Project kick-off: reversing tapping head attachment for drill presses

Small job shops and training workshops tap by hand because their drill presses turn one way only. They need an attachment that taps on the press and backs the tap out by itself. We plan 1,500 a year.

**Work**
- Taps M1.4 to M7, DIN 352 and DIN 371.
- Tap torque up to 6 N m at 500 rpm. Small taps run at up to 2,000 rpm. Starting thrust is up to 100 N.
- The tap backs out at 1.5 times the machine's speed or faster, and the machine never reverses.
- Once the operator's feed stops, the tap advances no more than 5 mm before it stands still. For shallow blind holes this must adjust to 3 mm or less.
- There must be at least 1 mm of idle travel between directions.
- At the start of a hole the tap gives at least 1.5 mm under no more than 25 N.

**Fit**
- Machine socket: Morse 2 with tang, DIN 228.
- Our stop arm, sold separately, takes the reaction on a bar 150 mm from the axis. Its eye is 10 mm thick and clamps on a 25 mm round boss, keyed by one round flute 2.2 mm deep and 8 mm in radius. It goes on over the nose; loose parts may come off first.
- Diameter up to 60 mm. Length from the socket's gauge line to the nose, fully extended and without tap, up to 160 mm.
- The front 10 mm stays within 22 mm diameter, for holes beside walls.
- Mass up to 0.9 kg.

**Environment**
- Chips and cutting oil; 500 hours between greasings, without dismantling.

We are a machine-accessory maker with turning, milling, grinding, presswork and sheet cutting. Foundries, forges, moulders, heat treaters, gear cutters, spring makers and platers are within reach.

---

**Which torque goes where**

Forward, the head passes 6 N m straight through. Reverse is the harder case. If the tap backs out faster than the machine turns, the input torque rises by the same ratio, and the stop arm carries the sum of input and output.

Bevel gears facing each other with an idler between them would reverse the motion, but at 1:1, and the memo wants 1.5. A planetary set with its carrier held gives more: the ring is driven and the sun runs backwards at ring teeth over sun teeth.

The sun's sleeve also houses a sliding driver, and the hob must clear that part of it, so the pitch diameter comes out at 24 mm. Planets of 18 teeth are about the smallest that avoid undercut. At module 0.5 that makes sun 48, planets 18 and ring 84, a ratio of 84/48 = 1.75. At module 0.8 the same sun and 18-tooth planets need a ring 52.8 mm on the pitch circle. With its root, a 1.9 mm wall and a 3 mm housing, the body would be about 65 mm. Module 0.5 gives 53 mm, so I take the fine teeth.

The sun's tangential force is 6 N m / 12 mm = 500 N, or 167 N for each of three planets if they share evenly. Over 6 mm of face, tooth bending is 167 / (6 × 0.5 × 0.31) = 180 MPa. Case-hardened planet teeth, which bend both ways, stand about 300 MPa. Their flanks see about 980 MPa and stand 1,500. The ring takes 500 N × 21 mm = 10.5 N m and the stop arm 16.5 N m.

**Changing direction by hand feed alone**

The spindle slides between a forward and a reverse driver. A greased 8 degree cone clutch on a 15 mm radius would need 6 × 0.139 / (0.1 × 0.015) = 556 N of push, and the operator gives 100 N. Positive dogs need almost none. The price is that nothing slips when a tap hits the bottom of a hole.

Three 3.5 × 5 mm bearing rollers pressed into the spindle are the dogs. Each carries 6 N m / (3 × 6.9 mm) = 290 N on 1.75 mm of tooth. Contact pressure is about 1,900 MPa, so the drivers are case-hardened. A hole opposite each roller lets a punch drive it out.

At rest the rollers' centres lie 3.4 mm behind the forward teeth's tips. When the quill stops, the tap pulls the spindle out until the rollers ride over the 0.5 mm tip radius and push the driver back. I expect that at about 3.5 mm. Taps of M2 and under have too little torque to do this early and may go 1 mm further. Once clear, the rollers have 1.5 mm of idle travel before the reverse teeth.

The depth sleeve is screwed on the spindle with a 1 mm pitch and sets where the spindle rests. Two turns move the rest position out by 2 mm, which cuts the self-feed to about 1.5 mm. A dog-point screw through a knurled collar locks it.

Each driver slides 2 mm against a spring, so a roller landing on a tooth doesn't jam. A bronze cushion ring in the hub also gives 2 mm before it stands on the spindle bearing. At the end of that travel the tap feels 17.2 N from the cushion spring plus 6.6 N from the driver spring and 1.3 N of spindle weight, less 3.8 N from the return spring: 21 N.

The return spring works on a central rod. At 0.695 N/mm it gives 5.2 N at rest and 14.0 N fully out. Spindle and chuck weigh about 0.13 kg, so even 5.2 N is four times their weight.

**Holding a tap**

Gripping a 6 mm shank by friction alone would take 6 / (0.12 × 0.003) = 16.7 kN of clamping force. Instead the tap's square drops into a jaw with five stepped slots, 5.65 to 2.25 mm wide, and the collet only centres and retains the shank. The widest slot is for the 5.5 mm square of M7 to DIN 371, which a 5.05 mm slot would keep out. There is none for a 4.3 mm square, as no tap in the memo has one. Two M4 screws hold the jaw.

The nut's cone is 16 degrees a side, so each millimetre of radial closing costs 3.5 mm of nut travel. One collet for shanks of 2.5 to 7 mm would need about 8 mm. Two rubber-bonded collets, each with a 2 mm range, keep the nose short. They take 2.5 to 4.5 mm and 5 to 7 mm. The gap loses no tap because the shanks jump from 4.5 to 6 mm, while a collet that ended at 6.5 mm would miss the 7 mm shank of M7 to DIN 371.

**Materials and how they are made**

The housing is turned from 6061-T6 bar and anodised. Its volume is 31.8 cm³, so steel would add 164 g and take the head from 750 to about 915 g, over the limit. A casting would need tooling and still have every seat turned.

- Arbor, spindle, planets, reversing sleeve, drivers and chuck nut are 16MnCr5, machined, case-hardened and ground where they fit. Planets and sun are hobbed, so nothing beside the teeth stands above their roots.
- Mount, carrier, ring gear, rod, jaw, depth sleeve and chuck sleeve are 42CrMo4. The ring's teeth are broached, so they run right through, and it is nitrided once its grease hole is drilled. The carrier's three windows suit a disc cutter.
- Spindle bearing, cushion ring, spacer and spring washer are turned CuSn12. The carrier bearing is turned cast nylon.
- The two large thin washers are laser-cut from strip, the collet blades stamped, and the rubber moulded round them.
- Collar and rod nut are free-cutting steel.

Mount and ring gear are each shrunk into the aluminium with 0.07 mm interference. I estimate 50 N m of grip for each, against 10.5. Aluminium grows away from steel as it warms, and the ring has the larger diameter, so it also gets a 2 × 2 × 8 key behind the planets' track. The mount's set screw sits in a round groove and stops axial movement only.

Bought parts are the 6803 ball bearing, circlip, gear pins, rollers, key, guide bush, shim ring and screws. Springs are coiled to our sizes.

**Closing the works**

1. Press the rod into the mount and shrink the housing on. Fit the lock screw, key, ring gear, spring, forward driver and spacer.
2. Load the carrier from behind: cushion ring, cushion spring, spindle bearing, then the reversing sleeve in its ball bearing and the gear washer. Planets enter through the windows and their pins follow, then spring, reverse driver and thrust washer.
3. Fit guide bush and depth sleeve to the spindle and pass it through the carrier. Only then press in the rollers: they reach 16 mm across and the spindle bearing's bore is 12 mm.
4. Slide this group into the housing. Add carrier bearing, cover washer and circlip. Grease the gears through the housing's side and plug the hole.
5. Fit collar, spring washer, return spring and rod nut, then jaw, chuck sleeve, collet, chuck nut and arbor. The arbor always drives the way that tightens its thread.

**Against the memo**

- Taps: met. The thickest shank, 7 mm on M7 to DIN 371, fits the larger collet, and its 5.5 mm square fits the jaw.
- 6 N m: met by calculation for the gear teeth, and for the dogs in full mesh, at 1,900 MPa where hardened steel stands about 4,000 at rest. As the rollers leave over the 0.5 mm tip radius, contact pressure rises to about 4,000 MPa, so the tips need a larger radius and are then to be tested. The hub, 0.8 mm thick under the flute at its thinnest, sees about 28 MPa from the torque; the spindle bearing's press fit adds to that, by how much is to be worked out. The shrink fits need a proof test.
- 100 N thrust: the spindle bearing's press fit takes it. I estimate 1.2 kN of hold; to be tested.
- 2,000 rpm: the tap then backs out at 3,500 rpm; to be tested.
- Back-out speed: met, 1.75 times against 1.5.
- Self-feed: missed. It is about 3.5 mm, adjustable to 1.5. Small taps may reach 4.5 and 2.5; to be tested. This holds only if the operator has eased off when the quill stops. With the cushion still pressed home the tap runs on up to 2 mm further, to 5.5 and 3.5 mm and with small taps to 6.5 and 4.5, which misses both limits. The cushion's travel must come down towards 1.5 mm, and the rollers must leave the forward teeth earlier, until the whole run-on, small taps included, stays within 5 and 3 mm; whether they then still hold 6 N m is to be worked out and tested.
- Idle travel: met, 1.5 mm against 1.
- Starting give: met, 2 mm under 21 N, against 1.5 mm under 25 N. The shorter cushion must still leave 1.5 mm at the least.
- Morse 2: met, 17.78 mm at the gauge line, 75 mm from there to the tang's end, tang 6.3 mm thick.
- Stop arm: met. The hub is 25 mm across, has the memo's flute and stands 11.6 mm out of the housing, for an eye of 10 mm. Chuck sleeve and collar come off to let the eye pass.
- Diameter: met, 53 mm of 60.
- Length: met, 128 mm at rest and 140.7 mm fully out, of 160.
- Slim nose: met. It is 19 mm across for 15 mm with the nut open and 11.5 mm with it fully closed; the memo allows 22 mm across and wants 10 mm.
- Mass: met, 750 g of 900.
- 1,500 a year: not shown; machining times are to be worked out.
- Greasing: an M3 hole through the housing's side and a 1.6 mm one through the ring gear, behind the planets' track, feed the gears. I expect 600 hours; to be tested. An M3 set screw plugs the hole, seated on the ring and 0.3 mm below the housing's surface. In the carrier's face the hole would be covered by a stop arm's eye with a wall thicker than about 3 mm, and the arm would have to come off for greasing, which would miss the memo.

Weak spots still open: there is no torque limiter, so a badly set quill stop breaks taps; whether to add one is still to be decided. Nothing is sealed, and narrow gaps alone keep grease in and chips and cutting oil out; that is to be tested, and seals added if it fails. I estimate that the nose can rock 0.2 mm each way; whether M1.4 taps start straight is to be tried. The stop arm pushes sideways with 16.5 / 0.15 = 110 N on an overhung hub, which loads one edge of the nylon bearing; that needs a wear test, and a bronze bearing if the nylon wears.

The head drawn below doesn't have the shorter cushion, the forward teeth that let go earlier and their larger tip radius yet; all three must be in before we release it.

design.py (build123d, millimetres) builds the pieces and their assembly, and ends with product, the parts list, where each made piece names the folder of its shop programs. Its other words: bodies: what moves as one, the first standing still; joins: how the copies of a body hold; joints: a tree, each at 0 in the pose drawn; stops: copies that meet at the end of a range; couples: gears, screws, belts and cables; followers: pushed along until they touch; springs: their two ends; order: each copy with the way it comes from, and how far; show: about six seconds of the product at work; stands: false if it is held, hung or bolted down; mounted: what a wall, door or bench holds; beside: lies by the product; bends: pressed aside as the other moves; part_of: the larger machine; yearly: how many are made in a year; spec: the ratings, loads, sizes and flows of such a product. Part 1 of 2:

FILE: design.py
"""Self-reversing tapping head, M1.4 to M7, positive drive, on a Morse 2 arbor.

Every piece is built along its own z, which points from the tap to the arbor.
Turned outlines are rows of (diameter, z) or (diameter, z, chamfer); grooves are (diameter, from, to).
"""
import math

from build123d import *


UP = (Align.CENTER, Align.CENTER, Align.MIN)
BREAK = 0.3  # broken edges
LEAD = 0.6  # lead-in of threads, and chamfer of the neck, the arbor's collar and the hub
PRESS, BUSH_PRESS, SHRINK = 0.02, 0.04, 0.07  # interference in steel, of the bushes, and of steel shrunk into the aluminium housing
RUN = 0.04  # play of running and slip fits
FREE = 0.25  # play of hardened faces that are not ground

# Reversing gears
MODULE, PRESSURE_ANGLE, BACKLASH = 0.5, 20, 0.04
SUN_TEETH, PLANET_TEETH, PLANETS = 48, 18, 3
RING_TEETH = SUN_TEETH + 2 * PLANET_TEETH
ORBIT = MODULE * (SUN_TEETH + PLANET_TEETH) / 2
SUN_D, PLANET_D, RING_TIP_D = MODULE * (SUN_TEETH + 2), MODULE * (PLANET_TEETH + 2), 41.2
PLANET_W, PLANET_PLAY, RING_W = 6, 0.1, 16
PIN_D, GEAR_PIN_L, PIN_HOLE = 3, 18, 2.98  # dowels ISO 8734, in holes of an undersize reamer
END_PLAY = 0.1  # of the carrier, each way
KEY_B, KEY_L, KEY_PLAY = 2, 8, 0.1  # key DIN 6885 B 2 x 2 x 8, behind the planets' track, where the ring's teeth carry nothing
BALL_BORE, BALL_D, BALL_W, BALL_FIT = 17, 26, 5, 0.01  # ball bearing 6803: so tight on the sun, so loose in the carrier

# Dog clutch
DOGS, ENGAGED, NEUTRAL, CUSHION = 3, 3.4, 1.5, 2
DRIVE_PIN_D, DRIVE_PIN_L, DRIVE_PIN_R, PIN_CHAMFER = 3.5, 5, 3, 0.2  # cylindrical rollers DIN 5402, and where their inner ends seat
DRIVE_HOLE, PUNCH_D = DRIVE_PIN_D - 0.01, 1.8  # their seats, hardened and ground, and the hole for a punch behind each
DRIVER_D, DRIVER_BORE, FORWARD_L, REVERSE_L = 16.5, 12.1, 7, 6
LUG_R, LUG_ROOT, LUG_ANGLE = 1.75, 1.6, 80
RELEASE = ENGAGED + DRIVE_PIN_D / 2
NOTCH_W, FORWARD_NOTCH, REVERSE_NOTCH, RAMP_RUN, TOOTH_R = DRIVE_PIN_D + 0.2, RELEASE + 0.25, 4, 4, 0.5
STROKE = RELEASE + NEUTRAL + REVERSE_NOTCH
DRIVER_SPRING = dict(wire=0.9, outer=16, active_coils=2, free_length=12, fitted_length=7)
RETURN_SPRING = dict(wire=0.7, outer=6.4, active_coils=19, free_length=38.5, fitted_length=31)
CUSHION_SPRING = dict(wire=1.1, outer=17.4, active_coils=2, free_length=16, fitted_length=8)
TRENCH_W, TRENCH_L, TRENCH_FLOOR = 3, 1, FORWARD_L + DRIVER_SPRING["fitted_length"]  # the forward driver's spring stands in a trench round the rod's seat
POCKET_D, POCKET_L, GROOVE_L = DRIVER_D + FREE, TRENCH_FLOOR - TRENCH_L, FORWARD_L + CUSHION
THRUST_BORE, THRUST_D, THRUST_T = 17, 24, 1  # shim ring DIN 988
SHIM_BORE, SHIM_D, SHIM_T, WASHER_T = 4.2, 8.2, 1, 0.5

# Stations along the head, from the housing's mouth
Z_NOSE, Z_SPINDLE, Z_CLIP, Z_CARRIER, Z_ARBOR = -58, -29.5, 1.15, 3.4, 61
Z_CUSHION, Z_SUN, Z_RING, Z_REVERSE = -10, 7, 12, 20.5  # Z_REVERSE is the reverse driver's back
Z_THRUST = Z_REVERSE + REVERSE_L
Z_MOUNT = Z_THRUST + DRIVE_PIN_D + NEUTRAL
Z_PINS = Z_MOUNT + ENGAGED

# Housing; the groove takes a circlip DIN 472 47 x 1.75
BODY_D, BODY_L, BORE_D, SPACER_D, SKIRT_D = 53, 40.5, 47, 36, 25
CLIP_T, CLIP_SLOT, CLIP_D, CLIP_LUG, CLIP_GAP, CLIP_HOLE = 1.75, 1.85, 49.5, 5, 13, 2
CLIP_BORE, CLIP_OFFSET, CLIP_HOLE_R, CLIP_LUG_ANGLE = 41.2, 0.25, 22.5, 25
LOCK_Z, LOCK_D, LOCK_L, DOG_D, DOG_L = 36, 3, 12, 2, 1.5  # an M3 set screw ISO 4028 locks the mount
# The grease hole lies behind the planets' track; its plug, an M3 set screw ISO 4026, seats in a spot face on the ring gear
GREASE_Z, GREASE_D, PLUG_L, PLUG_SEAT_D, PLUG_OUT = 21, 1.6, 3, 3.4, BODY_D / 2 - 0.3
SPACER_L, BOLTS, BOLT_R, BOLT_D, BOLT_L, BOLT_ANGLE = 4.8, 2, 15, 2.5, 10, 90  # two cap screws hold the spacer
BOLT_DEPTH, BOLT_CLEAR = 7.4, 2.9
HOUSING_OUT = [(BODY_D, 0, BREAK), (BODY_D, BODY_L, 1)]
HOUSING_IN = [(BORE_D, 0, BREAK), (BORE_D, Z_RING + RING_W), (SPACER_D, Z_RING + RING_W, BREAK),
              (SPACER_D, Z_MOUNT), (SKIRT_D, Z_MOUNT), (SKIRT_D, BODY_L, BREAK)]  # inside
CLIP_GROOVE = (CLIP_D, Z_CLIP + CLIP_T - CLIP_SLOT, Z_CLIP + CLIP_T)
KEYWAY_R = BORE_D / 2 + KEY_B / 2 + KEY_PLAY
KEY_R = KEYWAY_R - KEY_PLAY - KEY_B
KEYWAY_RELIEF = (CLIP_D, Z_RING + RING_W - 1.6, Z_RING + RING_W)  # the keyway's tool runs out here

# Mount and arbor, joined by 7/8-20 UNEF
NECK_D, NECK_AF, NECK_FLAT = 27, 24, (14.5, 27)
ARBOR_THREAD, ARBOR_PITCH, STUB_L, FLANGE_L = 22.225, 1.27, 11.5, 5.5
MOUNT_L, SKIRT_L, ROD_D = Z_ARBOR - Z_MOUNT, BODY_L - Z_MOUNT, 4
WEB_TOP = MOUNT_L - STUB_L - 1
MOUNT_OUT = [(SKIRT_D + SHRINK, 0, BREAK), (SKIRT_D + SHRINK, SKIRT_L), (NECK_D, SKIRT_L), (NECK_D, MOUNT_L, LEAD)]
MOUNT_IN = [(POCKET_D, 0), (POCKET_D, POCKET_L), (ROD_D, POCKET_L), (ROD_D, WEB_TOP), (ARBOR_THREAD, WEB_TOP), (ARBOR_THREAD, MOUNT_L)]
MOUNT_RELIEF = (22.3, WEB_TOP, WEB_TOP + 2)
TRENCH = (POCKET_D - 2 * TRENCH_W, POCKET_L, TRENCH_FLOOR)
LOCK_GROOVE = (23, LOCK_Z - Z_MOUNT - 1.1, LOCK_Z - Z_MOUNT + 1.1)  # the set screw finds it however the mount is turned
MORSE_D, MORSE_TAPER, MORSE_OUT, MORSE_L, MORSE_END = 17.78, 0.04995, 3.5, 64, 75  # Morse taper 2 with tang, DIN 228 B
TANG_D, TANG_T, TANG_R, CENTRE_D = 13.5, 6.3, 5, 3
GAUGE = FLANGE_L + MORSE_OUT
MORSE = [(MORSE_D + MORSE_TAPER * MORSE_OUT, FLANGE_L), (MORSE_D - MORSE_TAPER * MORSE_L, GAUGE + MORSE_L)]
TANG_FROM, ARBOR_END = GAUGE + MORSE_L + 2, GAUGE + MORSE_END
ARBOR_OUT = [(ARBOR_THREAD, -STUB_L, 1), (ARBOR_THREAD, 0), (NECK_D, 0, BREAK), (NECK_D, FLANGE_L, LEAD), *MORSE,
             (TANG_D, GAUGE + MORSE_L), (TANG_D, ARBOR_END, 1)]
ARBOR_RELIEF = (20.4, -2, 0)

# Cushion: the depth sleeve rests on a ring that a spring holds against a lip in the hub, and that gives until it meets the bush
HUB_BORE, SPINDLE_D, LIP_D, LIP_T, SPIGOT_L, CUSHION_FLANGE = 18, 12, 15.2, 1, 3.3, 1
CUSHION_L = SPIGOT_L + CUSHION_FLANGE
CUSHION_OUT = [(LIP_D - 0.2, 0), (LIP_D - 0.2, SPIGOT_L), (HUB_BORE - 0.2, SPIGOT_L), (HUB_BORE - 0.2, CUSHION_L)]
CUSHION_IN = [(SPINDLE_D + 0.2, 0), (SPINDLE_D + 0.2, CUSHION_L)]
Z_BUSH, BUSH_D, BUSH_NOSE_D, BUSH_NOSE_L = Z_CUSHION + CUSHION_L + CUSHION, 19, 14.6, CUSHION_SPRING["fitted_length"] - CUSHION
BUSH_L = Z_SUN - 0.5 - Z_BUSH
BUSH_OUT = [(BUSH_NOSE_D, 0), (BUSH_NOSE_D, BUSH_NOSE_L), (BUSH_D + BUSH_PRESS, BUSH_NOSE_L, BREAK), (BUSH_D + BUSH_PRESS, BUSH_L)]
BUSH_IN = [(SPINDLE_D, 0), (SPINDLE_D, BUSH_NOSE_L), (SPINDLE_D + 0.5, BUSH_NOSE_L), (SPINDLE_D + 0.5, BUSH_L)]  # relieved where the press closes it in

# Carrier, from its outer face; the stop arm, which is taken off, is clamped on its fluted hub
HUB_D, HUB_L, FLUTE_D, FLUTE_DEPTH = 25, 15, 16, 2.2
JOURNAL_D, JOURNAL_PLAY, RIM_D, RIM_T, CAGE_D = 42, 0.14, 46.6, 1.2, 40  # the rim takes the thrust both ways
WINDOW_D, WINDOW_R, WINDOW_Z, WINDOW_W = 25, 23.5, Z_RING + 0.5 - Z_CARRIER, PLANET_W + 2 * PLANET_PLAY
RIM_TO = Z_RING - WASHER_T - END_PLAY - Z_CARRIER
LIP_TO, BUSH_SEAT, BALL_Z = Z_CUSHION + SPIGOT_L - Z_CARRIER, Z_BUSH + BUSH_NOSE_L - Z_CARRIER, Z_SUN - Z_CARRIER
CARRIER_OUT = [(HUB_D, -HUB_L, LEAD), (HUB_D, 0), (JOURNAL_D - JOURNAL_PLAY, 0, BREAK), (JOURNAL_D - JOURNAL_PLAY, RIM_TO - RIM_T),
               (RIM_D, RIM_TO - RIM_T), (RIM_D, RIM_TO), (CAGE_D, RIM_TO), (CAGE_D, GEAR_PIN_L, BREAK)]
CARRIER_IN = [(HUB_BORE, -HUB_L, BREAK), (HUB_BORE, LIP_TO - LIP_T), (LIP_D, LIP_TO - LIP_T), (LIP_D, LIP_TO), (HUB_BORE, LIP_TO), (HUB_BORE, BUSH_SEAT),
              (BUSH_D, BUSH_SEAT), (BUSH_D, BALL_Z - 0.5), (BALL_D - 3, BALL_Z - 0.5), (BALL_D - 3, BALL_Z), (BALL_D + BALL_FIT, BALL_Z),
              (BALL_D + BALL_FIT, GEAR_PIN_L, BREAK)]

# Rings and washers
Z_LINER = Z_CLIP + CLIP_T + WASHER_T
LINER_L = Z_CARRIER + RIM_TO - RIM_T - END_PLAY - Z_LINER
LINER_OUT = [(BORE_D + SHRINK, 0), (BORE_D + SHRINK, LINER_L, BREAK)]  # a push fit in nylon, which takes half of the journal's play
LINER_IN = [(JOURNAL_D, 0), (JOURNAL_D, LINER_L, BREAK)]
WASHER_D, GEAR_WASHER_BORE, COVER_WASHER_BORE, TAB_W, TAB_R = BORE_D - 0.2, CAGE_D + 0.6, JOURNAL_D + 0.3, KEY_B - 0.3, KEYWAY_R - 0.3
RING_OUT = [(BORE_D + SHRINK, 0, BREAK), (BORE_D + SHRINK, RING_W, BREAK)]
RECESS = SPACER_L - (Z_MOUNT - Z_THRUST - THRUST_T)
SPACER_OUT = [(SPACER_D - RUN, 0), (SPACER_D - RUN, SPACER_L, BREAK)]
SPACER_IN = [(THRUST_D + 0.3, 0), (THRUST_D + 0.3, RECESS), (THRUST_BORE + 0.2, RECESS), (THRUST_BORE + 0.2, SPACER_L)]

# Reversing sleeve
SUN_FACE, SUN_SKIRT_D, SUN_L = (5.5, 12), 22.5, Z_THRUST - Z_SUN - 3 * END_PLAY
SUN_FLOOR, SUN_GROOVE = Z_REVERSE - Z_SUN - DRIVER_SPRING["fitted_length"], Z_REVERSE - Z_SUN - CUSHION
SUN_OUT = [(BALL_BORE + BALL_FIT, 0, BREAK), (BALL_BORE + BALL_FIT, BALL_W), (BALL_BORE + 2.5, BALL_W), (BALL_BORE + 2.5, SUN_FACE[0]), (SUN_D, SUN_FACE[0]),
           (SUN_D, SUN_FACE[1]), (SUN_SKIRT_D, SUN_FACE[1]), (SUN_SKIRT_D, SUN_L, BREAK)]
SUN_IN = [(SPINDLE_D + 0.5, 0), (SPINDLE_D + 0.5, SUN_FLOOR), (POCKET_D, SUN_FLOOR), (POCKET_D, SUN_L)]

# Knurled collar: with its screw out and the chuck sleeve off it slides off over the nose, and lets the stop arm's eye pass
COLLAR_D, COLLAR_W, FOOT_D, COLLAR_SCREW_L = 28, 6.5, 20, 8
KNURL_TEETH, KNURL_DEPTH, KNURL_HELIX = 60, 0.3, 30
COLLAR_OUT = [(COLLAR_D, 0, 0.5), (COLLAR_D, COLLAR_W, 0.5)]
COLLAR_IN = [(FOOT_D, 0), (FOOT_D, COLLAR_W, BREAK)]

# Spindle, from its shoulder; M15 x 1 for the nut, M14 x 1 for the depth sleeve
NUT_THREAD, DEPTH_THREAD, FINE_PITCH, DEPTH_THREAD_L, DEPTH_TURNS = 15, 14, 1, 13.5, 2
SEAT_D, SEAT_L, SPINDLE_NOSE, SPINDLE_TOP = 19.5, 6.8, -14.5, 71
SHAFT_D = SPINDLE_D - RUN
PIN_SEAT_L = SHAFT_D / 2 - DRIVE_PIN_R - PIN_CHAMFER / 2
JAW_D, JAW_FLOOR, SCREW_Z, SCREW_D, SCREW_TIP_R = 10.5, 0.8, -SEAT_L / 2, 4, 3.3
SPRING_BORE, SPRING_SEAT, GUIDE_D, GUIDE_L, ROD_BORE = 8.5, 59, 5.5, 4, 4.4
SPINDLE_OUT = [(NUT_THREAD, SPINDLE_NOSE, LEAD), (NUT_THREAD, -SEAT_L), (SEAT_D - RUN, -SEAT_L, BREAK), (SEAT_D - RUN, 0), (DEPTH_THREAD, 0),
               (DEPTH_THREAD, DEPTH_THREAD_L, LEAD), (SHAFT_D, DEPTH_THREAD_L), (SHAFT_D, SPINDLE_TOP, BREAK)]
SPINDLE_IN = [(JAW_D, SPINDLE_NOSE), (JAW_D, JAW_FLOOR), (SPRING_BORE, JAW_FLOOR), (SPRING_BORE, SPRING_SEAT), (ROD_BORE, SPRING_SEAT),
              (ROD_BORE, SPINDLE_TOP - GUIDE_L), (GUIDE_D, SPINDLE_TOP - GUIDE_L), (GUIDE_D, SPINDLE_TOP, BREAK)]
NUT_RELIEF, DEPTH_RELIEF = (13.6, -SEAT_L - 2, -SEAT_L), (12.7, 0, 2)
# The collar's screw clamps on this groove's floor, and its dog meets the flank at the end of the range
STOP_GROOVE = (12, DEPTH_RELIEF[2], (COLLAR_W + DOG_D) / 2 + DEPTH_TURNS * FINE_PITCH)

# Guide rod and its slotted nut, from the rod's shoulder; the nut starts before it meets the free spring
Z_ROD = Z_SPINDLE + SPRING_SEAT - SHIM_T - RETURN_SPRING["fitted_length"]
ROD_THREAD, ROD_PITCH, ROD_TIP, ROD_HEAD_D, ROD_HEAD_T = 3, 0.5, -9, 4.9, 0.8
ROD_SEAT, ROD_HEAD = Z_MOUNT + POCKET_L - Z_ROD, Z_MOUNT + WEB_TOP - Z_ROD
ROD_TOP = ROD_HEAD + ROD_HEAD_T
ROD_OUT = [(ROD_THREAD, ROD_TIP, BREAK), (ROD_THREAD, 0), (ROD_D - PRESS, 0), (ROD_D - PRESS, ROD_SEAT), (ROD_D + PRESS, ROD_SEAT), (ROD_D + PRESS, ROD_HEAD),
           (ROD_HEAD_D, ROD_HEAD), (ROD_HEAD_D, ROD_TOP)]
ROD_RELIEF = (2.3, -1.2, 0)
ROD_NUT_D, ROD_NUT_L, ROD_NUT_SLOT = 7.6, 11, (1, 1.5)
ROD_NUT_OUT = [(ROD_NUT_D, 0), (ROD_NUT_D, ROD_NUT_L, BREAK)]

# Depth sleeve, the bright tube; its foot lies under the collar
TUBE_D, TUBE_L, TUBE_THREAD = 17.5, Z_CUSHION - Z_SPINDLE, (6, 16)
TUBE_OUT = [(FOOT_D - RUN, 0, BREAK), (FOOT_D - RUN, COLLAR_W), (TUBE_D, COLLAR_W), (TUBE_D, TUBE_L, BREAK)]
TUBE_UNDERCUT = (14.2, TUBE_THREAD[1] - 2, TUBE_THREAD[1])
TUBE_IN = [(TUBE_UNDERCUT[0], 0), (TUBE_UNDERCUT[0], TUBE_THREAD[0]), (DEPTH_THREAD, TUBE_THREAD[0]), (DEPTH_THREAD, TUBE_THREAD[1]),
           (SPINDLE_D, TUBE_THREAD[1]), (SPINDLE_D, TUBE_L)]

# Chuck sleeve, with the notch for a hook spanner
Z_SLEEVE, SLEEVE_D, SLEEVE_L, SLOT_W, SLOT_L, NUT_D = -43, 22.6, 13.3, 6.5, 3, 19
SLEEVE_OUT = [(SLEEVE_D, 0, BREAK), (SLEEVE_D, SLEEVE_L, BREAK)]
SLEEVE_IN = [(SEAT_D, 0), (SEAT_D, SLEEVE_L, BREAK)]

# Chuck nut, from its face
NUT_L, NUT_AF, NUT_FLAT, NUT_MOUTH = 14, 17, (7.5, 12.5), 7.2
NUT_SKIRT_D, NUT_END, CONE_FROM, CONE_TO, CONE_ANGLE = 17.5, 18, 0.7, 10.3, 16
CONE = math.tan(math.radians(CONE_ANGLE))
NUT_OUT = [(NUT_D, 0, BREAK), (NUT_D, NUT_L, BREAK), (NUT_SKIRT_D, NUT_L), (NUT_SKIRT_D, NUT_END, BREAK)]
NUT_CONE = [(NUT_MOUTH, CONE_FROM), (NUT_MOUTH + 2 * CONE * (CONE_TO - CONE_FROM), CONE_TO)]
NUT_IN = [(NUT_MOUTH + 2 * CONE_FROM, 0), *NUT_CONE, (NUT_THREAD, CONE_TO), (NUT_THREAD, NUT_END)]
NUT_UNDERCUT = (15.1, CONE_TO, CONE_TO + 2)

# Two collets, from the small end: the fitted one for shanks of 5 to 7, and the one that lies beside the head for 2.5 to 4.5
SHANK, SMALL_SHANK, GRIP_RANGE, BLADES, BLADE_T, COLLET_L, COLLET_AT = 7, 4.5, 2, 8, 0.6, 8.5, 3.3
BLADE_R = NUT_MOUTH / 2 + CONE * (COLLET_AT - CONE_FROM) - 0.02
BLADE_CORNER, TIE_D, TIE_AT, RUBBER_SUNK, RUBBER_FROM = 0.3, 1, (4.7, 6.3), 0.35, 2
CLOSING, SPARE_AT = GRIP_RANGE / 2 / CONE, (45, 120)

# Tap jaw: stepped slots as (width, length, depth, corner); a square goes in as far as the slot that fits it
JAW_SLOTS = [
    (5.65, 7.6, 5, 1.3),  # DIN 371 M7 (5.5)
    (5.05, 7.2, 9, 1.3),  # DIN 371 M4.5 to M6, DIN 352 M7 (4.9); ANSI 1/4 (4.85)
    (3.6, 5.8, 12, 1.3),  # DIN 371 M3.5, M4 (3, 3.4); ISO 529 M4 (3.15); ANSI #8 (3.33)
    (2.85, 5, 15, 1.3),  # DIN 371 M3 (2.7); ANSI #0 to #6 (2.79)
    (2.25, 4.4, 17.5, 1.1),  # DIN 371 M1.4 to M2.5 (2.1)
]
Z_JAW, JAW_MOUTH = Z_NOSE + COLLET_AT + COLLET_L, (7.3, 2)  # the mouth lets the shank follow
JAW_L = Z_SPINDLE + JAW_FLOOR - Z_JAW
JAW_OUT = [(JAW_D - RUN, 0, BREAK), (JAW_D - RUN, JAW_L, BREAK)]

# A jaw screw's tip seats on the cone of a dimple that is a little wider than the screw
# All screws but the collar's and the grease plug go in with thread locker, and so does the rod nut; it is not drawn
DIMPLE_PLAY, DIMPLE_L, DRILL_POINT = 0.1, JAW_D / 2 - SCREW_TIP_R - 0.3, 118

A_CARRIER, A_SPINDLE, A_HOUSING, A_CLIP, A_NUT, A_TANG, A_COLLAR = 97.5, 60, 307.5, 221, 76, 0, 290


def section(outside, inside=None):
    """Half section of a turned piece, solid if it has no inside."""
    rows = outside + (inside or [(0, outside[0][1]), (0, outside[-1][1])])[::-1]
    with BuildSketch(Plane.XZ) as half:
        Polygon(*[(d / 2, z) for d, z, *_ in rows], align=None)
        for d, z, size in [row for row in rows if len(row) == 3]:
            chamfer(half.vertices().sort_by_distance((d / 2, z, 0))[0], size)
    return half.sketch


def band(d, start, end, other):
    """Half section of a plain ring or groove between two diameters."""
    return section([(max(d, other), start), (max(d, other), end)], [(min(d, other), start), (min(d, other), end)])


def radial(r, z, angle=0):
    """A place on a turned piece, with its own z pointing outward."""
    return Rot(0, 0, angle) * Pos(r, 0, z) * Rot(0, 90, 0)


def gear(teeth, tip_d, root_d, thinner=BACKLASH):
    """Outline of an involute gear with a tooth on +x."""
    pitch_r, pressure = MODULE * teeth / 2, math.radians(PRESSURE_ANGLE)
    base_r = pitch_r * math.cos(pressure)

    def flank(r, side, turn):
        roll = math.acos(min(1, base_r / r))
        half = (math.pi * MODULE / 2 - thinner) / (2 * pitch_r) + math.tan(pressure) - pressure - math.tan(roll) + roll
        return Vector(r, 0).rotate(Axis.Z, turn + side * math.degrees(half))

    with BuildSketch() as outline:
        with BuildLine():
            for turn in [360 * i / teeth for i in range(teeth)]:
                for side in (-1, 1):
                    ThreePointArc([flank(r, side, turn) for r in (max(base_r, root_d / 2), pitch_r, tip_d / 2)])
                    if base_r > root_d / 2:
                        Line(flank(root_d / 2, side, turn), flank(base_r, side, turn))
                RadiusArc(flank(tip_d / 2, 1, turn), flank(tip_d / 2, -1, turn), tip_d / 2)
                RadiusArc(flank(root_d / 2, -1, turn + 360 / teeth), flank(root_d / 2, 1, turn), root_d / 2)
        make_face()
    return outline.sketch


def ring_teeth():
    """The opening of the ring gear, with one of its teeth on +x."""
    return Rot(0, 0, 180 / RING_TEETH) * gear(RING_TEETH, MODULE * (RING_TEETH + 2.5), RING_TIP_D, -BACKLASH)


def lugged(play=0, angle=LUG_ANGLE):
    """Outline of a driver with its three lugs, or with play, of the pocket that it slides in."""
    with BuildSketch() as outline:
        Circle((DRIVER_D + play) / 2)
        with PolarLocations(DRIVER_D / 2, DOGS, angle):
            Circle(LUG_R + play / 2)
        fillet(outline.vertices(), LUG_ROOT - play / 2)
    return outline.sketch


def drilled(d, depth):
    """What a drill takes out below z = 0, with its point."""
    with BuildPart() as hole:
        with BuildSketch(Plane.XZ):
            Polygon((0, -depth - d / 2 / math.tan(math.radians(DRILL_POINT / 2))), (d / 2, -depth), (d / 2, 0), (0, 0), align=None)
        revolve()
    return hole.part


def make_arbor():
    with BuildPart() as arbor:
        revolve(section(ARBOR_OUT))
        revolve(band(*ARBOR_RELIEF, NECK_D), mode=Mode.SUBTRACT)
        with BuildSketch(Plane.YZ):
            with Locations((TANG_T / 2 + TANG_R, TANG_FROM + MORSE_END / 2), (-TANG_T / 2 - TANG_R, TANG_FROM + MORSE_END / 2)):
                SlotCenterToCenter(MORSE_END, 2 * TANG_R, rotation=90)
        extrude(amount=NECK_D, both=True, mode=Mode.SUBTRACT)
        with Locations(Pos(0, 0, -STUB_L), Pos(0, 0, ARBOR_END) * Rot(180, 0, 0)):
            Cone(CENTRE_D / 2, 0, CENTRE_D / 2 * math.sqrt(3), align=UP, mode=Mode.SUBTRACT)  # 60 degree centres
    return arbor.part


def make_mount():
    with BuildPart() as mount:
        revolve(section(MOUNT_OUT, MOUNT_IN))
        for groove in (MOUNT_RELIEF, TRENCH):
            revolve(band(*groove, POCKET_D), mode=Mode.SUBTRACT)
        revolve(band(*LOCK_GROOVE, NECK_D), mode=Mode.SUBTRACT)
        extrude(lugged(FREE, -LUG_ANGLE), GROOVE_L, dir=(0, 0, 1), mode=Mode.SUBTRACT)
        with Locations([radial(NECK_AF / 2, sum(NECK_FLAT) / 2, angle) for angle in (0, 180)]):
            Box(NECK_FLAT[1] - NECK_FLAT[0], NECK_D, NECK_D, align=UP, mode=Mode.SUBTRACT)
    return mount.part


def make_housing():
    tapped = drilled(BOLT_D, BOLT_DEPTH)
    with BuildPart() as housing:
        revolve(section(HOUSING_OUT, HOUSING_IN))
        for groove in (CLIP_GROOVE, KEYWAY_RELIEF):
            revolve(band(*groove, SPACER_D), mode=Mode.SUBTRACT)
        Box(KEYWAY_R, KEY_B, Z_RING + RING_W, align=(Align.MIN, Align.CENTER, Align.MIN), mode=Mode.SUBTRACT)  # keyway
        with Locations(radial(0, LOCK_Z), radial(0, GREASE_Z, 180)):  # both M3
            Cylinder(LOCK_D / 2, BODY_D, align=UP, mode=Mode.SUBTRACT)
        with Locations([Pos(0, 0, Z_MOUNT) * place * FLIP for place in BOLT_PLACES]):
            add(tapped, mode=Mode.SUBTRACT)
    return housing.part


def make_ring_gear():
    with BuildPart() as ring:
        revolve(section(RING_OUT))
        extrude(ring_teeth(), RING_W, dir=(0, 0, 1), mode=Mode.SUBTRACT)
        with BuildSketch(radial(KEY_R, RING_W)):
            SlotCenterToCenter(2 * KEY_L, KEY_B)
        extrude(amount=KEY_B, mode=Mode.SUBTRACT)
        with Locations(radial(0, GREASE_Z - Z_RING, 180)):
            Cylinder(GREASE_D / 2, BORE_D, align=UP, mode=Mode.SUBTRACT)
        with Locations(radial(PLUG_OUT - PLUG_L, GREASE_Z - Z_RING, 180)):
            Cylinder(PLUG_SEAT_D / 2, BORE_D, align=UP, mode=Mode.SUBTRACT)  # the plug's seat
    return ring.part


def make_planet():
    with BuildPart() as planet:
        with BuildSketch():
            add(gear(PLANET_TEETH, PLANET_D, PLANET_D - 4.5 * MODULE))
            Circle((PIN_D + RUN) / 2, mode=Mode.SUBTRACT)
        extrude(amount=PLANET_W)
    return planet.part


def make_reversing_sleeve():
    with BuildPart() as sleeve:
        revolve(section(SUN_OUT, SUN_IN))
        with BuildSketch(Plane.XY.offset(SUN_FACE[0])):
            Circle(SUN_D)
            add(gear(SUN_TEETH, SUN_D, SUN_D - 4.5 * MODULE), mode=Mode.SUBTRACT)
        extrude(amount=SUN_FACE[1] - SUN_FACE[0], mode=Mode.SUBTRACT)
        with BuildSketch(Plane.XY.offset(SUN_GROOVE)):
            add(lugged(FREE))
        extrude(amount=SUN_L - SUN_GROOVE, mode=Mode.SUBTRACT)
    return sleeve.part


def make_carrier():
    with BuildPart() as carrier:
        revolve(section(CARRIER_OUT, CARRIER_IN))
        with BuildSketch(Plane.XY.offset(WINDOW_Z)):
            with PolarLocations(WINDOW_R, PLANETS):
                Circle(WINDOW_D / 2)
        extrude(amount=WINDOW_W, mode=Mode.SUBTRACT)
        with PolarLocations(ORBIT, PLANETS):
            Cylinder(PIN_HOLE / 2, GEAR_PIN_L, align=UP, mode=Mode.SUBTRACT)
        with Locations((HUB_D / 2 - FLUTE_DEPTH + FLUTE_D / 2, 0, -HUB_L)):
            Cylinder(FLUTE_D / 2, HUB_L, align=UP, mode=Mode.SUBTRACT)  # the flute that keys the stop arm
    return carrier.part


def make_carrier_bearing():
    with BuildPart() as bearing:
        revolve(section(LINER_OUT, LINER_IN))
    return bearing.part


def make_spindle_bearing():
    with BuildPart() as bearing:
        revolve(section(BUSH_OUT, BUSH_IN))
    return bearing.part


def make_cushion_ring():
    with BuildPart() as ring:
        revolve(section(CUSHION_OUT, CUSHION_IN))
    return ring.part


def make_spacer():
    with BuildPart() as spacer:
        revolve(section(SPACER_OUT, SPACER_IN))
        with Locations(BOLT_PLACES):
            Hole(BOLT_CLEAR / 2)
    return spacer.part


def driver_cup(length, notch):
    face, floor = -NOTCH_W / 2, length - notch
    with BuildPart() as driver:
        with BuildSketch():
            add(lugged())
            Circle(DRIVER_BORE / 2, mode=Mode.SUBTRACT)
        extrude(amount=length)
        for i in range(DOGS):
            with BuildSketch(Plane.YZ.rotated((0, 0, 360 * i / DOGS))):
                with BuildLine():  # driving face, floor, ramp and the tooth's round tip
                    edge = Polyline((face, length - TOOTH_R), (face, floor), (-face, floor), (RAMP_RUN - face, length), (face - TOOTH_R, length))
                    RadiusArc(edge @ 1, edge @ 0, TOOTH_R)
                make_face()
            extrude(amount=DRIVER_D, dir=Vector(1, 0).rotate(Axis.Z, 360 * i / DOGS), mode=Mode.SUBTRACT)
    return driver.part


def make_forward_driver():
    return driver_cup(FORWARD_L, FORWARD_NOTCH)


def make_reverse_driver():
    return driver_cup(REVERSE_L, REVERSE_NOTCH)


def make_spindle():
    pin_seat = drilled(DRIVE_HOLE, PIN_SEAT_L)
    with BuildPart() as spindle:
        revolve(section(SPINDLE_OUT, SPINDLE_IN))
        for groove in (NUT_RELIEF, DEPTH_RELIEF, STOP_GROOVE):
            revolve(band(*groove, SEAT_D), mode=Mode.SUBTRACT)
        with Locations([radial(SHAFT_D / 2, Z_PINS - Z_SPINDLE, 360 * i / DOGS) for i in range(DOGS)]):
            add(pin_seat, mode=Mode.SUBTRACT)
            Hole(PUNCH_D / 2)
        with Locations(radial(0, SCREW_Z)):
            Cylinder(SCREW_D / 2, 2 * SEAT_D, mode=Mode.SUBTRACT)
    return spindle.part


def make_guide_rod():
    with BuildPart() as rod:
        revolve(section(ROD_OUT))
        revolve(band(*ROD_RELIEF, ROD_D), mode=Mode.SUBTRACT)
    return rod.part


def make_rod_nut():
    with BuildPart() as nut:
        revolve(section(ROD_NUT_OUT))
        with Locations((0, 0, ROD_NUT_L)):
            Hole(ROD_THREAD / 2)
            Box(ROD_NUT_D, ROD_NUT_SLOT[0], 2 * ROD_NUT_SLOT[1], mode=Mode.SUBTRACT)
    return nut.part


def make_depth_sleeve():
    with BuildPart() as sleeve:
        revolve(section(TUBE_OUT, TUBE_IN))
        revolve(band(*TUBE_UNDERCUT, SPINDLE_D), mode=Mode.SUBTRACT)
        with Locations(radial(0, COLLAR_W / 2)):
            Cylinder((LOCK_D + DIMPLE_PLAY) / 2, FOOT_D, align=UP, mode=Mode.SUBTRACT)  # the collar's screw passes, and turns the sleeve
    return sleeve.part


def make_depth_collar():
    with BuildPart() as collar:
        revolve(section(COLLAR_OUT, COLLAR_IN))
        for hand in (1, -1):  # diamond knurl
            with Locations((0, 0, COLLAR_W / 2)), PolarLocations(COLLAR_D / 2, KNURL_TEETH):
                Box(KNURL_DEPTH * math.sqrt(2), KNURL_DEPTH * math.sqrt(2), 2 * COLLAR_W, rotation=(hand * KNURL_HELIX, 0, 45), mode=Mode.SUBTRACT)
        with Locations(radial(0, COLLAR_W / 2)):
            Cylinder(LOCK_D / 2, COLLAR_D, align=UP, mode=Mode.SUBTRACT)  # M3
    return collar.part


def make_chuck_sleeve():
    with BuildPart() as sleeve:
        revolve(section(SLEEVE_OUT, SLEEVE_IN))
        Box(SLEEVE_D, SLOT_W, SLOT_L, align=(Align.MIN, Align.CENTER, Align.MIN), mode=Mode.SUBTRACT)
        with Locations(radial(0, Z_SPINDLE + SCREW_Z - Z_SLEEVE, 180)):
            Cylinder((SCREW_D + DIMPLE_PLAY) / 2, SLEEVE_D, align=UP, mode=Mode.SUBTRACT)  # the long jaw screw pins it
    return sleeve.part


def make_tap_jaw():
    dimple = drilled(SCREW_D + DIMPLE_PLAY, DIMPLE_L)
    with BuildPart() as jaw:
        revolve(section(JAW_OUT))
        Cylinder(JAW_MOUTH[0] / 2, JAW_MOUTH[1], align=UP, mode=Mode.SUBTRACT)
        for width, length, depth, corner in JAW_SLOTS:
            with BuildSketch():
                RectangleRounded(width, length, corner)
            extrude(amount=depth, mode=Mode.SUBTRACT)
        with Locations([radial(JAW_D / 2, Z_SPINDLE + SCREW_Z - Z_JAW, angle) for angle in (0, 180)]):
            add(dimple, mode=Mode.SUBTRACT)
    return jaw.part


def make_chuck_nut():
    with BuildPart() as nut:
        revolve(section(NUT_OUT, NUT_IN))
        revolve(band(*NUT_UNDERCUT, NUT_MOUTH), mode=Mode.SUBTRACT)
        with Locations([radial(NUT_AF / 2, sum(NUT_FLAT) / 2, angle) for angle in (0, 180)]):
            Box(NUT_FLAT[1] - NUT_FLAT[0], NUT_D, NUT_D, align=UP, mode=Mode.SUBTRACT)
    return nut.part


def blade_corners(shank):
    return [(shank / 2, 0), (BLADE_R, 0), (BLADE_R + CONE * COLLET_L, COLLET_L), (shank / 2, COLLET_L)]


def make_collet_blade(shank=SHANK):
    with BuildPart() as blade:
        with BuildSketch() as flat:
            Polygon(*blade_corners(shank), align=None)
            fillet(flat.vertices(), BLADE_CORNER)
            with Locations(TIE_AT):
                Circle(TIE_D / 2, mode=Mode.SUBTRACT)  # the rubber runs through
        extrude(amount=BLADE_T)
    return blade.part


def make_collet_rubber(shank=SHANK):
    """Moulded round the blades; it springs them open. Both collets have the same bore in it."""
    ends = (RUBBER_FROM, COLLET_L - RUBBER_SUNK)
    blade = make_collet_blade(shank)
    with BuildPart() as rubber:
        revolve(section([(2 * (BLADE_R + CONE * z - RUBBER_SUNK), z) for z in ends], [(SHANK + 2 * RUBBER_SUNK, z) for z in ends]))
        with Locations(BLADE_PLACES):
            add(blade, mode=Mode.SUBTRACT)
    return rubber.part


def make_small_collet_blade():
    return make_collet_blade(SMALL_SHANK)


def make_small_collet_rubber():
    return make_collet_rubber(SMALL_SHANK)


def make_ring(bore, d, length):
    """Washers, bushes and bearing rings."""
    with BuildPart() as ring:
        revolve(band(bore, 0, length, d))
    return ring.part


def make_gear_washer():
    with BuildPart() as washer:
        with BuildSketch():
            Circle(WASHER_D / 2)
            Rectangle(TAB_R, TAB_W, align=(Align.MIN, Align.CENTER))  # the tab lies in the housing's keyway
            Circle(GEAR_WASHER_BORE / 2, mode=Mode.SUBTRACT)
        extrude(amount=WASHER_T)
    return washer.part


def make_cover_washer():
    return make_ring(COVER_WASHER_BORE, WASHER_D, WASHER_T)


def make_spring_washer():
    return make_ring(SHIM_BORE, SHIM_D, SHIM_T)


def make_spring(wire, outer, fitted_length, **_):
    return make_ring(outer - 2 * wire, outer, fitted_length)


def make_driver_spring():
    return make_spring(**DRIVER_SPRING)


def make_return_spring():
    return make_spring(**RETURN_SPRING)


def make_cushion_spring():
    return make_spring(**CUSHION_SPRING)


def make_pin(d, length):
    with BuildPart() as pin:
        revolve(section([(d, 0, PIN_CHAMFER), (d, length, PIN_CHAMFER)]))
    return pin.part


def make_set_screw(d, length):
    with BuildPart() as screw:
        revolve(section([(d, -length, 0.12 * d), (d, 0)]))
        with BuildSketch():
            RegularPolygon(d / 4, 6, major_radius=False)
        extrude(amount=-d / 2, mode=Mode.SUBTRACT)
    return screw.part


def make_dog_screw(length):
    """ISO 4028 M3, from its dog's end."""
    with BuildPart() as screw:
        revolve(section([(DOG_D, 0), (DOG_D, DOG_L), (LOCK_D, DOG_L, BREAK), (LOCK_D, length, BREAK)]))
        with BuildSketch(Plane.XY.offset(length)):
            RegularPolygon(LOCK_D / 4, 6, major_radius=False)
        extrude(amount=-LOCK_D / 2, mode=Mode.SUBTRACT)
    return screw.part


def make_cap_screw():
    """ISO 4762 M2.5."""
    with BuildPart() as screw:
        revolve(section([(BOLT_D, -BOLT_L, 0.25), (BOLT_D, 0), (4.5, 0), (4.5, BOLT_D)]))
        with BuildSketch(Plane.XY.offset(BOLT_D)):
            RegularPolygon(1, 6, major_radius=False)
        extrude(amount=-1.3, mode=Mode.SUBTRACT)
    return screw.part


def make_key():
    with BuildPart() as key:
        Box(KEY_L, KEY_B, KEY_B, align=UP)
        chamfer(key.edges(), 0.2)
    return key.part


def make_circlip():
    """Its gap lies on +x."""
    with BuildPart() as clip:
        with BuildSketch() as flat:
            Circle(CLIP_D / 2)
            with Locations((CLIP_OFFSET, 0)):
                Circle(CLIP_BORE / 2, mode=Mode.SUBTRACT)
            with PolarLocations(CLIP_D / 2, 2, -CLIP_LUG_ANGLE, 2 * CLIP_LUG_ANGLE, endpoint=True):
                Circle(CLIP_LUG)
            Circle(CLIP_D / 2, mode=Mode.INTERSECT)
            Rectangle(CLIP_D, CLIP_GAP, align=(Align.MIN, Align.CENTER), mode=Mode.SUBTRACT)
            fillet(flat.vertices().sort_by(Axis.X)[:4], 1)
            with PolarLocations(CLIP_HOLE_R, 2, -CLIP_LUG_ANGLE, 2 * CLIP_LUG_ANGLE, endpoint=True):
                Circle(CLIP_HOLE / 2, mode=Mode.SUBTRACT)
        extrude(amount=CLIP_T)
    return clip.part


def point(z):
    return [0, z, BODY_D / 2]


def at(z, angle=0):
    return Pos(*point(z)) * Rot(-90, 0, 0) * Rot(0, 0, -angle)

FLIP = Rot(180, 0, 0)
PLANET_PLACES = [at(Z_CARRIER, A_CARRIER + 360 * i / PLANETS) * Pos(ORBIT, 0, 0) for i in range(PLANETS)]
BLADE_PLACES = [Rot(0, 0, 360 * i / BLADES) * Pos(0, BLADE_T / 2, 0) * Rot(90, 0, 0) for i in range(BLADES)]
BOLT_PLACES = [Rot(0, 0, BOLT_ANGLE + 360 * i / BOLTS) * Pos(BOLT_R, 0, 0) for i in range(BOLTS)]

if __name__ == "__main__":
    driver_spring, planet, blade, small_blade = make_driver_spring(), make_planet(), make_collet_blade(), make_small_collet_blade()
    gear_pin, drive_pin, cap_screw = make_pin(PIN_D, GEAR_PIN_L), make_pin(DRIVE_PIN_D, DRIVE_PIN_L), make_cap_screw()
    spare = Pos(*SPARE_AT, COLLET_L) * FLIP
    assembly = Compound(children=[
        at(Z_CARRIER, A_CARRIER) * make_carrier(),  # Carrier-1
        *[place * gear_pin for place in PLANET_PLACES],  # Gear pin
        *[place * Pos(0, 0, WINDOW_Z + PLANET_PLAY) * Rot(0, 0, 180 / PLANET_TEETH) * planet for place in PLANET_PLACES],  # Planet
        at(Z_CUSHION) * make_cushion_ring(),  # Cushion ring-1
        at(Z_CUSHION + CUSHION_L) * make_cushion_spring(),  # Cushion spring-1
        at(Z_BUSH) * make_spindle_bearing(),  # Spindle bearing-1
        at(Z_SUN) * make_ring(20.2, BALL_D, BALL_W),  # Bearing outer ring-1
        at(Z_SUN) * make_ring(BALL_BORE, 19.9, BALL_W),  # Bearing inner ring-1
        at(Z_SUN, A_SPINDLE) * make_reversing_sleeve(),  # Reversing sleeve-1
        at(Z_SUN + SUN_FLOOR) * driver_spring,  # Driver spring-1
        at(Z_REVERSE, A_SPINDLE) * make_reverse_driver(),  # Reverse driver-1
        at(Z_THRUST) * make_ring(THRUST_BORE + 0.06, THRUST_D, THRUST_T),  # Thrust washer-1
        at(0, A_HOUSING) * make_housing(),  # Housing-1
        at(Z_MOUNT, A_SPINDLE) * make_mount(),  # Mount-1
        at(0, A_HOUSING) * radial(LOCK_GROOVE[0] / 2, LOCK_Z) * make_dog_screw(LOCK_L),  # Housing screw-1
        at(0, A_HOUSING) * radial(PLUG_OUT, GREASE_Z, 180) * make_set_screw(LOCK_D, PLUG_L),  # Grease plug-1
        at(Z_ARBOR, A_TANG) * make_arbor(),  # Arbor-1
        at(Z_MOUNT + FORWARD_L) * driver_spring,  # Driver spring-2
        at(Z_MOUNT + FORWARD_L, A_SPINDLE) * FLIP * make_forward_driver(),  # Forward driver-1
        at(Z_MOUNT - SPACER_L, A_HOUSING) * make_spacer(),  # Spacer-1
        *[at(Z_MOUNT - SPACER_L, A_HOUSING) * place * FLIP * cap_screw for place in BOLT_PLACES],  # Spacer screw
        at(Z_RING, A_HOUSING) * make_ring_gear(),  # Ring gear-1
        at(Z_RING, A_HOUSING) * radial(KEY_R, RING_W - KEY_L / 2) * make_key(),  # Key-1
        at(Z_RING - WASHER_T, A_HOUSING) * make_gear_washer(),  # Gear washer-1
        at(Z_LINER) * make_carrier_bearing(),  # Carrier bearing-1
        at(Z_LINER - WASHER_T) * make_cover_washer(),  # Cover washer-1
        at(Z_CLIP, A_CLIP) * make_circlip(),  # Circlip-1
        at(Z_ROD) * make_guide_rod(),  # Guide rod-1
        at(Z_ROD) * FLIP * make_rod_nut(),  # Rod nut-1
        at(Z_ROD) * make_return_spring(),  # Return spring-1
        at(Z_SPINDLE + SPRING_SEAT - SHIM_T) * make_spring_washer(),  # Spring washer-1
        at(Z_SPINDLE, A_SPINDLE) * make_spindle(),  # Spindle-1
        at(Z_SPINDLE + SPINDLE_TOP - GUIDE_L) * make_ring(ROD_D, GUIDE_D, GUIDE_L),  # Guide bush-1
        *[at(0, A_SPINDLE) * radial(DRIVE_PIN_R, Z_PINS, 360 * i / DOGS) * drive_pin for i in range(DOGS)],  # Drive pin
        at(Z_SPINDLE, A_COLLAR) * make_depth_sleeve(),  # Depth sleeve-1
        at(Z_SPINDLE, A_COLLAR) * make_depth_collar(),  # Depth collar-1
        at(Z_SPINDLE, A_COLLAR) * radial(STOP_GROOVE[0] / 2, COLLAR_W / 2) * make_dog_screw(COLLAR_SCREW_L),  # Collar screw-1
        at(Z_SLEEVE, A_SPINDLE) * make_chuck_sleeve(),  # Chuck sleeve-1
        at(Z_JAW, A_SPINDLE) * make_tap_jaw(),  # Tap jaw-1
        at(Z_SPINDLE, A_SPINDLE) * radial(SCREW_TIP_R + 6, SCREW_Z) * make_set_screw(SCREW_D, 6),  # Short jaw screw-1
        at(Z_SPINDLE, A_SPINDLE) * radial(SCREW_TIP_R + 8, SCREW_Z, 180) * make_set_screw(SCREW_D, 8),  # Long jaw screw-1
        *[at(Z_NOSE + COLLET_AT) * place * blade for place in BLADE_PLACES],  # Collet blade
        at(Z_NOSE + COLLET_AT) * make_collet_rubber(),  # Collet rubber-1
        at(Z_NOSE, A_NUT) * make_chuck_nut(),  # Chuck nut-1
        *[spare * place * small_blade for place in BLADE_PLACES],  # Small collet blade
        spare * make_small_collet_rubber(),  # Small collet rubber-1
    ])


def made(folder, material, finish, *threads):
    return {"folder": folder, "material": material, "finish": finish, "threads": list(threads)}


def thread(male, d, pitch, start, end):
    return {"male": male, "d": d, "pitch": pitch, "from": [0, 0, start], "to": [0, 0, end]}


def joint(name, kind, on, where=None, **more):
    return {"name": name, "type": kind, "on": on, "moves": name, "at": where or point(0), "axis": BACK, **more}


def put(*copies, way=None, travel=70):
    return {"put": list(copies), "from": way or FRONT, "travel": travel}


def outward(angle):
    return [math.cos(math.radians(angle)), 0, math.sin(math.radians(angle))]


def dog_screw(length, grams):
    return {"bought": f"set screw with dog point ISO 4028 M3 x {length}", "material": "steel, 45H", "finish": "blackened steel", "grams": grams,
            "threads": [thread(True, LOCK_D, 0.5, DOG_L, length)]}


def collet_steps(name):
    return [{"put": numbered(f"{name} blade", BLADES)}, {"put": [f"{name} rubber-1"], "in_place": "poured"}]


def numbered(name, count):
    return [f"{name}-{i + 1}" for i in range(count)]


FRONT, BACK = [0, -1, 0], [0, 1, 0]
CASE_STEEL, ALLOY_STEEL, FREE_STEEL = "case-hardening steel 16MnCr5", "alloy steel 42CrMo4", "free-cutting steel 11SMnPb30"
TAP_TORQUE, REVERSE_RATIO, IDLE, LAP = 6, RING_TEETH / SUN_TEETH, RELEASE + NEUTRAL / 2, 480
NUT_OFF, NUT_SHUT = [360 * travel / FINE_PITCH for travel in (Z_SPINDLE + SPINDLE_NOSE - Z_NOSE - NUT_END, CLOSING)]

product = {
    "name": "Self-reversing tapping head M1.4 to M7, Morse 2",
    "yearly": 1500,
    "pieces": {
        "Arbor": made("arbor", CASE_STEEL, "steel", thread(True, ARBOR_THREAD, ARBOR_PITCH, -STUB_L, ARBOR_RELIEF[1])),
        "Mount": made("mount", ALLOY_STEEL, "blackened steel", thread(False, ARBOR_THREAD, ARBOR_PITCH, MOUNT_RELIEF[2], MOUNT_L)),
        "Housing": made("housing", "aluminium 6061-T6", "black anodised"),
        "Ring gear": made("ring_gear", ALLOY_STEEL, "steel"),
        "Planet": made("planet", CASE_STEEL, "steel"),
        "Reversing sleeve": made("reversing_sleeve", CASE_STEEL, "steel"),
        "Carrier": made("carrier", ALLOY_STEEL, "steel"),
        "Carrier bearing": made("carrier_bearing", "PA6 cast", "black plastic"),
        "Gear washer": made("gear_washer", "phosphor bronze", "bronze"),
        "Cover washer": made("cover_washer", "spring steel", "steel"),
        "Cushion ring": made("cushion_ring", "bronze CuSn12", "bronze"),
        "Cushion spring": made("cushion_spring", "spring steel", "steel"),
        "Spindle bearing": made("spindle_bearing", "bronze CuSn12", "bronze"),
        "Spacer": made("spacer", "bronze CuSn12", "bronze"),
        "Forward driver": made("forward_driver", CASE_STEEL, "steel"),
        "Reverse driver": made("reverse_driver", CASE_STEEL, "steel"),
        "Driver spring": made("driver_spring", "spring steel", "steel"),
        "Return spring": made("return_spring", "spring steel", "steel"),
        "Spindle": made("spindle", CASE_STEEL, "steel", thread(True, NUT_THREAD, FINE_PITCH, SPINDLE_NOSE, NUT_RELIEF[1]),
                        thread(True, DEPTH_THREAD, FINE_PITCH, STOP_GROOVE[2], DEPTH_THREAD_L)),
        "Guide rod": made("guide_rod", ALLOY_STEEL, "steel", thread(True, ROD_THREAD, ROD_PITCH, ROD_TIP, ROD_RELIEF[1])),
        "Rod nut": made("rod_nut", FREE_STEEL, "steel", thread(False, ROD_THREAD, ROD_PITCH, 0, ROD_NUT_L)),
        "Depth sleeve": made("depth_sleeve", ALLOY_STEEL, "bright steel", thread(False, DEPTH_THREAD, FINE_PITCH, TUBE_THREAD[0], TUBE_UNDERCUT[1])),
        "Depth collar": made("depth_collar", FREE_STEEL, "blackened steel"),
        "Chuck sleeve": made("chuck_sleeve", ALLOY_STEEL, "bright steel"),
        "Tap jaw": made("tap_jaw", ALLOY_STEEL, "blackened steel"),
        "Collet blade": made("collet_blade", "spring steel", "steel"),
        "Collet rubber": made("collet_rubber", "rubber NBR", "black rubber"),
        "Small collet blade": made("small_collet_blade", "spring steel", "steel"),
        "Small collet rubber": made("small_collet_rubber", "rubber NBR", "black rubber"),
        "Chuck nut": made("chuck_nut", CASE_STEEL, "steel", thread(False, NUT_THREAD, FINE_PITCH, NUT_UNDERCUT[2], NUT_END)),
        "Spring washer": made("spring_washer", "bronze CuSn12", "bronze"),
        "Circlip": {"bought": "bore circlip DIN 472 47 x 1.75, groove 49.5 x 1.85", "material": "spring steel", "finish": "blackened spring steel", "grams": 6.5},
        "Gear pin": {"bought": "hardened dowel pin 3 m6 x 18, steel, ISO 8734", "material": "hardened steel", "finish": "bright steel", "grams": 1},
        "Drive pin": {"bought": "cylindrical roller 3.5 x 5, DIN 5402", "material": "hardened bearing steel 100Cr6", "finish": "bright steel", "grams": 0.38},
        "Key": {"bought": "square-ended parallel key DIN6885 B 2 x 2 x 8, steel C45", "material": "steel C45", "finish": "bright steel", "grams": 0.25},
        "Bearing outer ring": {"bought": "BEARING 6803"},
        "Bearing inner ring": {"bought": "BEARING 6803"},
        "Guide bush": {"bought": "wrapped composite bush 4 x 5.5 x 4", "material": "mild steel strip with sintered bronze and PTFE lining", "finish": "tin-plated steel", "grams": 0.34},
        "Thrust washer": {"bought": "shim ring 17 x 24 x 1, steel, DIN 988", "material": "spring steel", "finish": "steel", "grams": 1.8},
        "Spacer screw": {"bought": "ISO4762 M2.5x10", "finish": "blackened steel"},
        "Housing screw": dog_screw(LOCK_L, 0.5),
        "Grease plug": {"bought": "ISO4026 M3x3", "finish": "blackened steel"},
        "Short jaw screw": {"bought": "ISO4026 M4x6", "finish": "blackened steel"},
        "Long jaw screw": {"bought": "ISO4026 M4x8", "finish": "blackened steel"},
        "Collar screw": dog_screw(COLLAR_SCREW_L, 0.3),
    },
    "bodies": {
        "carrier": ["Carrier-1", *numbered("Gear pin", PLANETS), "Spindle bearing-1", "Cushion spring-1", "Bearing outer ring-1"],
        "housing": ["Housing-1", "Mount-1", "Housing screw-1", "Grease plug-1", "Arbor-1", "Spacer-1", *numbered("Spacer screw", BOLTS), "Ring gear-1", "Key-1", "Gear washer-1",
                    "Carrier bearing-1", "Cover washer-1", "Circlip-1", "Guide rod-1", "Rod nut-1", "Return spring-1", "Driver spring-2"],
        **{f"planet {i + 1}": [f"Planet-{i + 1}"] for i in range(PLANETS)},
        "sun": ["Reversing sleeve-1", "Bearing inner ring-1", "Thrust washer-1", "Driver spring-1"],
        "reverse driver": ["Reverse driver-1"],
        "forward driver": ["Forward driver-1"],
        "cushion": ["Cushion ring-1"],
        "spindle": ["Spindle-1", "Guide bush-1", *numbered("Drive pin", DOGS), "Spring washer-1", "Chuck sleeve-1", "Tap jaw-1", "Short jaw screw-1",
                    "Long jaw screw-1", "Collet rubber-1"],
        **{f"blade {i + 1}": [f"Collet blade-{i + 1}"] for i in range(BLADES)},
        "depth": ["Depth sleeve-1", "Depth collar-1", "Collar screw-1"],
        "nut": ["Chuck nut-1"],
    },
    "joins": [
        *[[pin, "Carrier-1", "press"] for pin in numbered("Gear pin", PLANETS)],
        *[[pin, "Spindle-1", "press"] for pin in numbered("Drive pin", DOGS)],
        *[[copy, "Housing-1", "press"] for copy in ("Mount-1", "Ring gear-1", "Carrier bearing-1")],
        *[["Small collet rubber-1", copy, "overmould"] for copy in numbered("Small collet blade", BLADES)],
        ["Spindle bearing-1", "Carrier-1", "press"], ["Bearing inner ring-1", "Reversing sleeve-1", "press"],
        ["Guide rod-1", "Mount-1", "press"], ["Guide bush-1", "Spindle-1", "press"], ["Circlip-1", "Housing-1", "snap"],
    ],
    "joints": [
        joint("housing", "hinge", "carrier"),
        *[joint(f"planet {i + 1}", "hinge", "carrier", list(place.position)) for i, place in enumerate(PLANET_PLACES)],
        joint("sun", "hinge", "carrier"),
        joint("reverse driver", "slide", "sun", point(Z_REVERSE), range=[-CUSHION, 0]),
        joint("forward driver", "slide", "housing", point(Z_MOUNT), range=[0, CUSHION]),
        joint("cushion", "slide", "carrier", point(Z_CUSHION), range=[0, CUSHION]),
        joint("spindle", "turn-slide", "housing", range={"slide": [-STROKE - CUSHION, CUSHION]}, after={"spindle.slide": -IDLE}),
        joint("depth", "screw", "spindle", point(Z_SPINDLE), pitch=FINE_PITCH, range=[0, 360 * DEPTH_TURNS], after={"spindle.slide": -DEPTH_TURNS * FINE_PITCH},
              holds_by=["Collar screw-1", "Spindle-1"]),
        joint("nut", "screw", "spindle", point(Z_NOSE), pitch=FINE_PITCH, range=[NUT_OFF, NUT_SHUT], comes_out=True),
        *[joint(f"blade {i + 1}", "slide", "spindle", point(Z_JAW), axis=outward(-360 * i / BLADES), range=[-GRIP_RANGE / 2, 0]) for i in range(BLADES)],
    ],
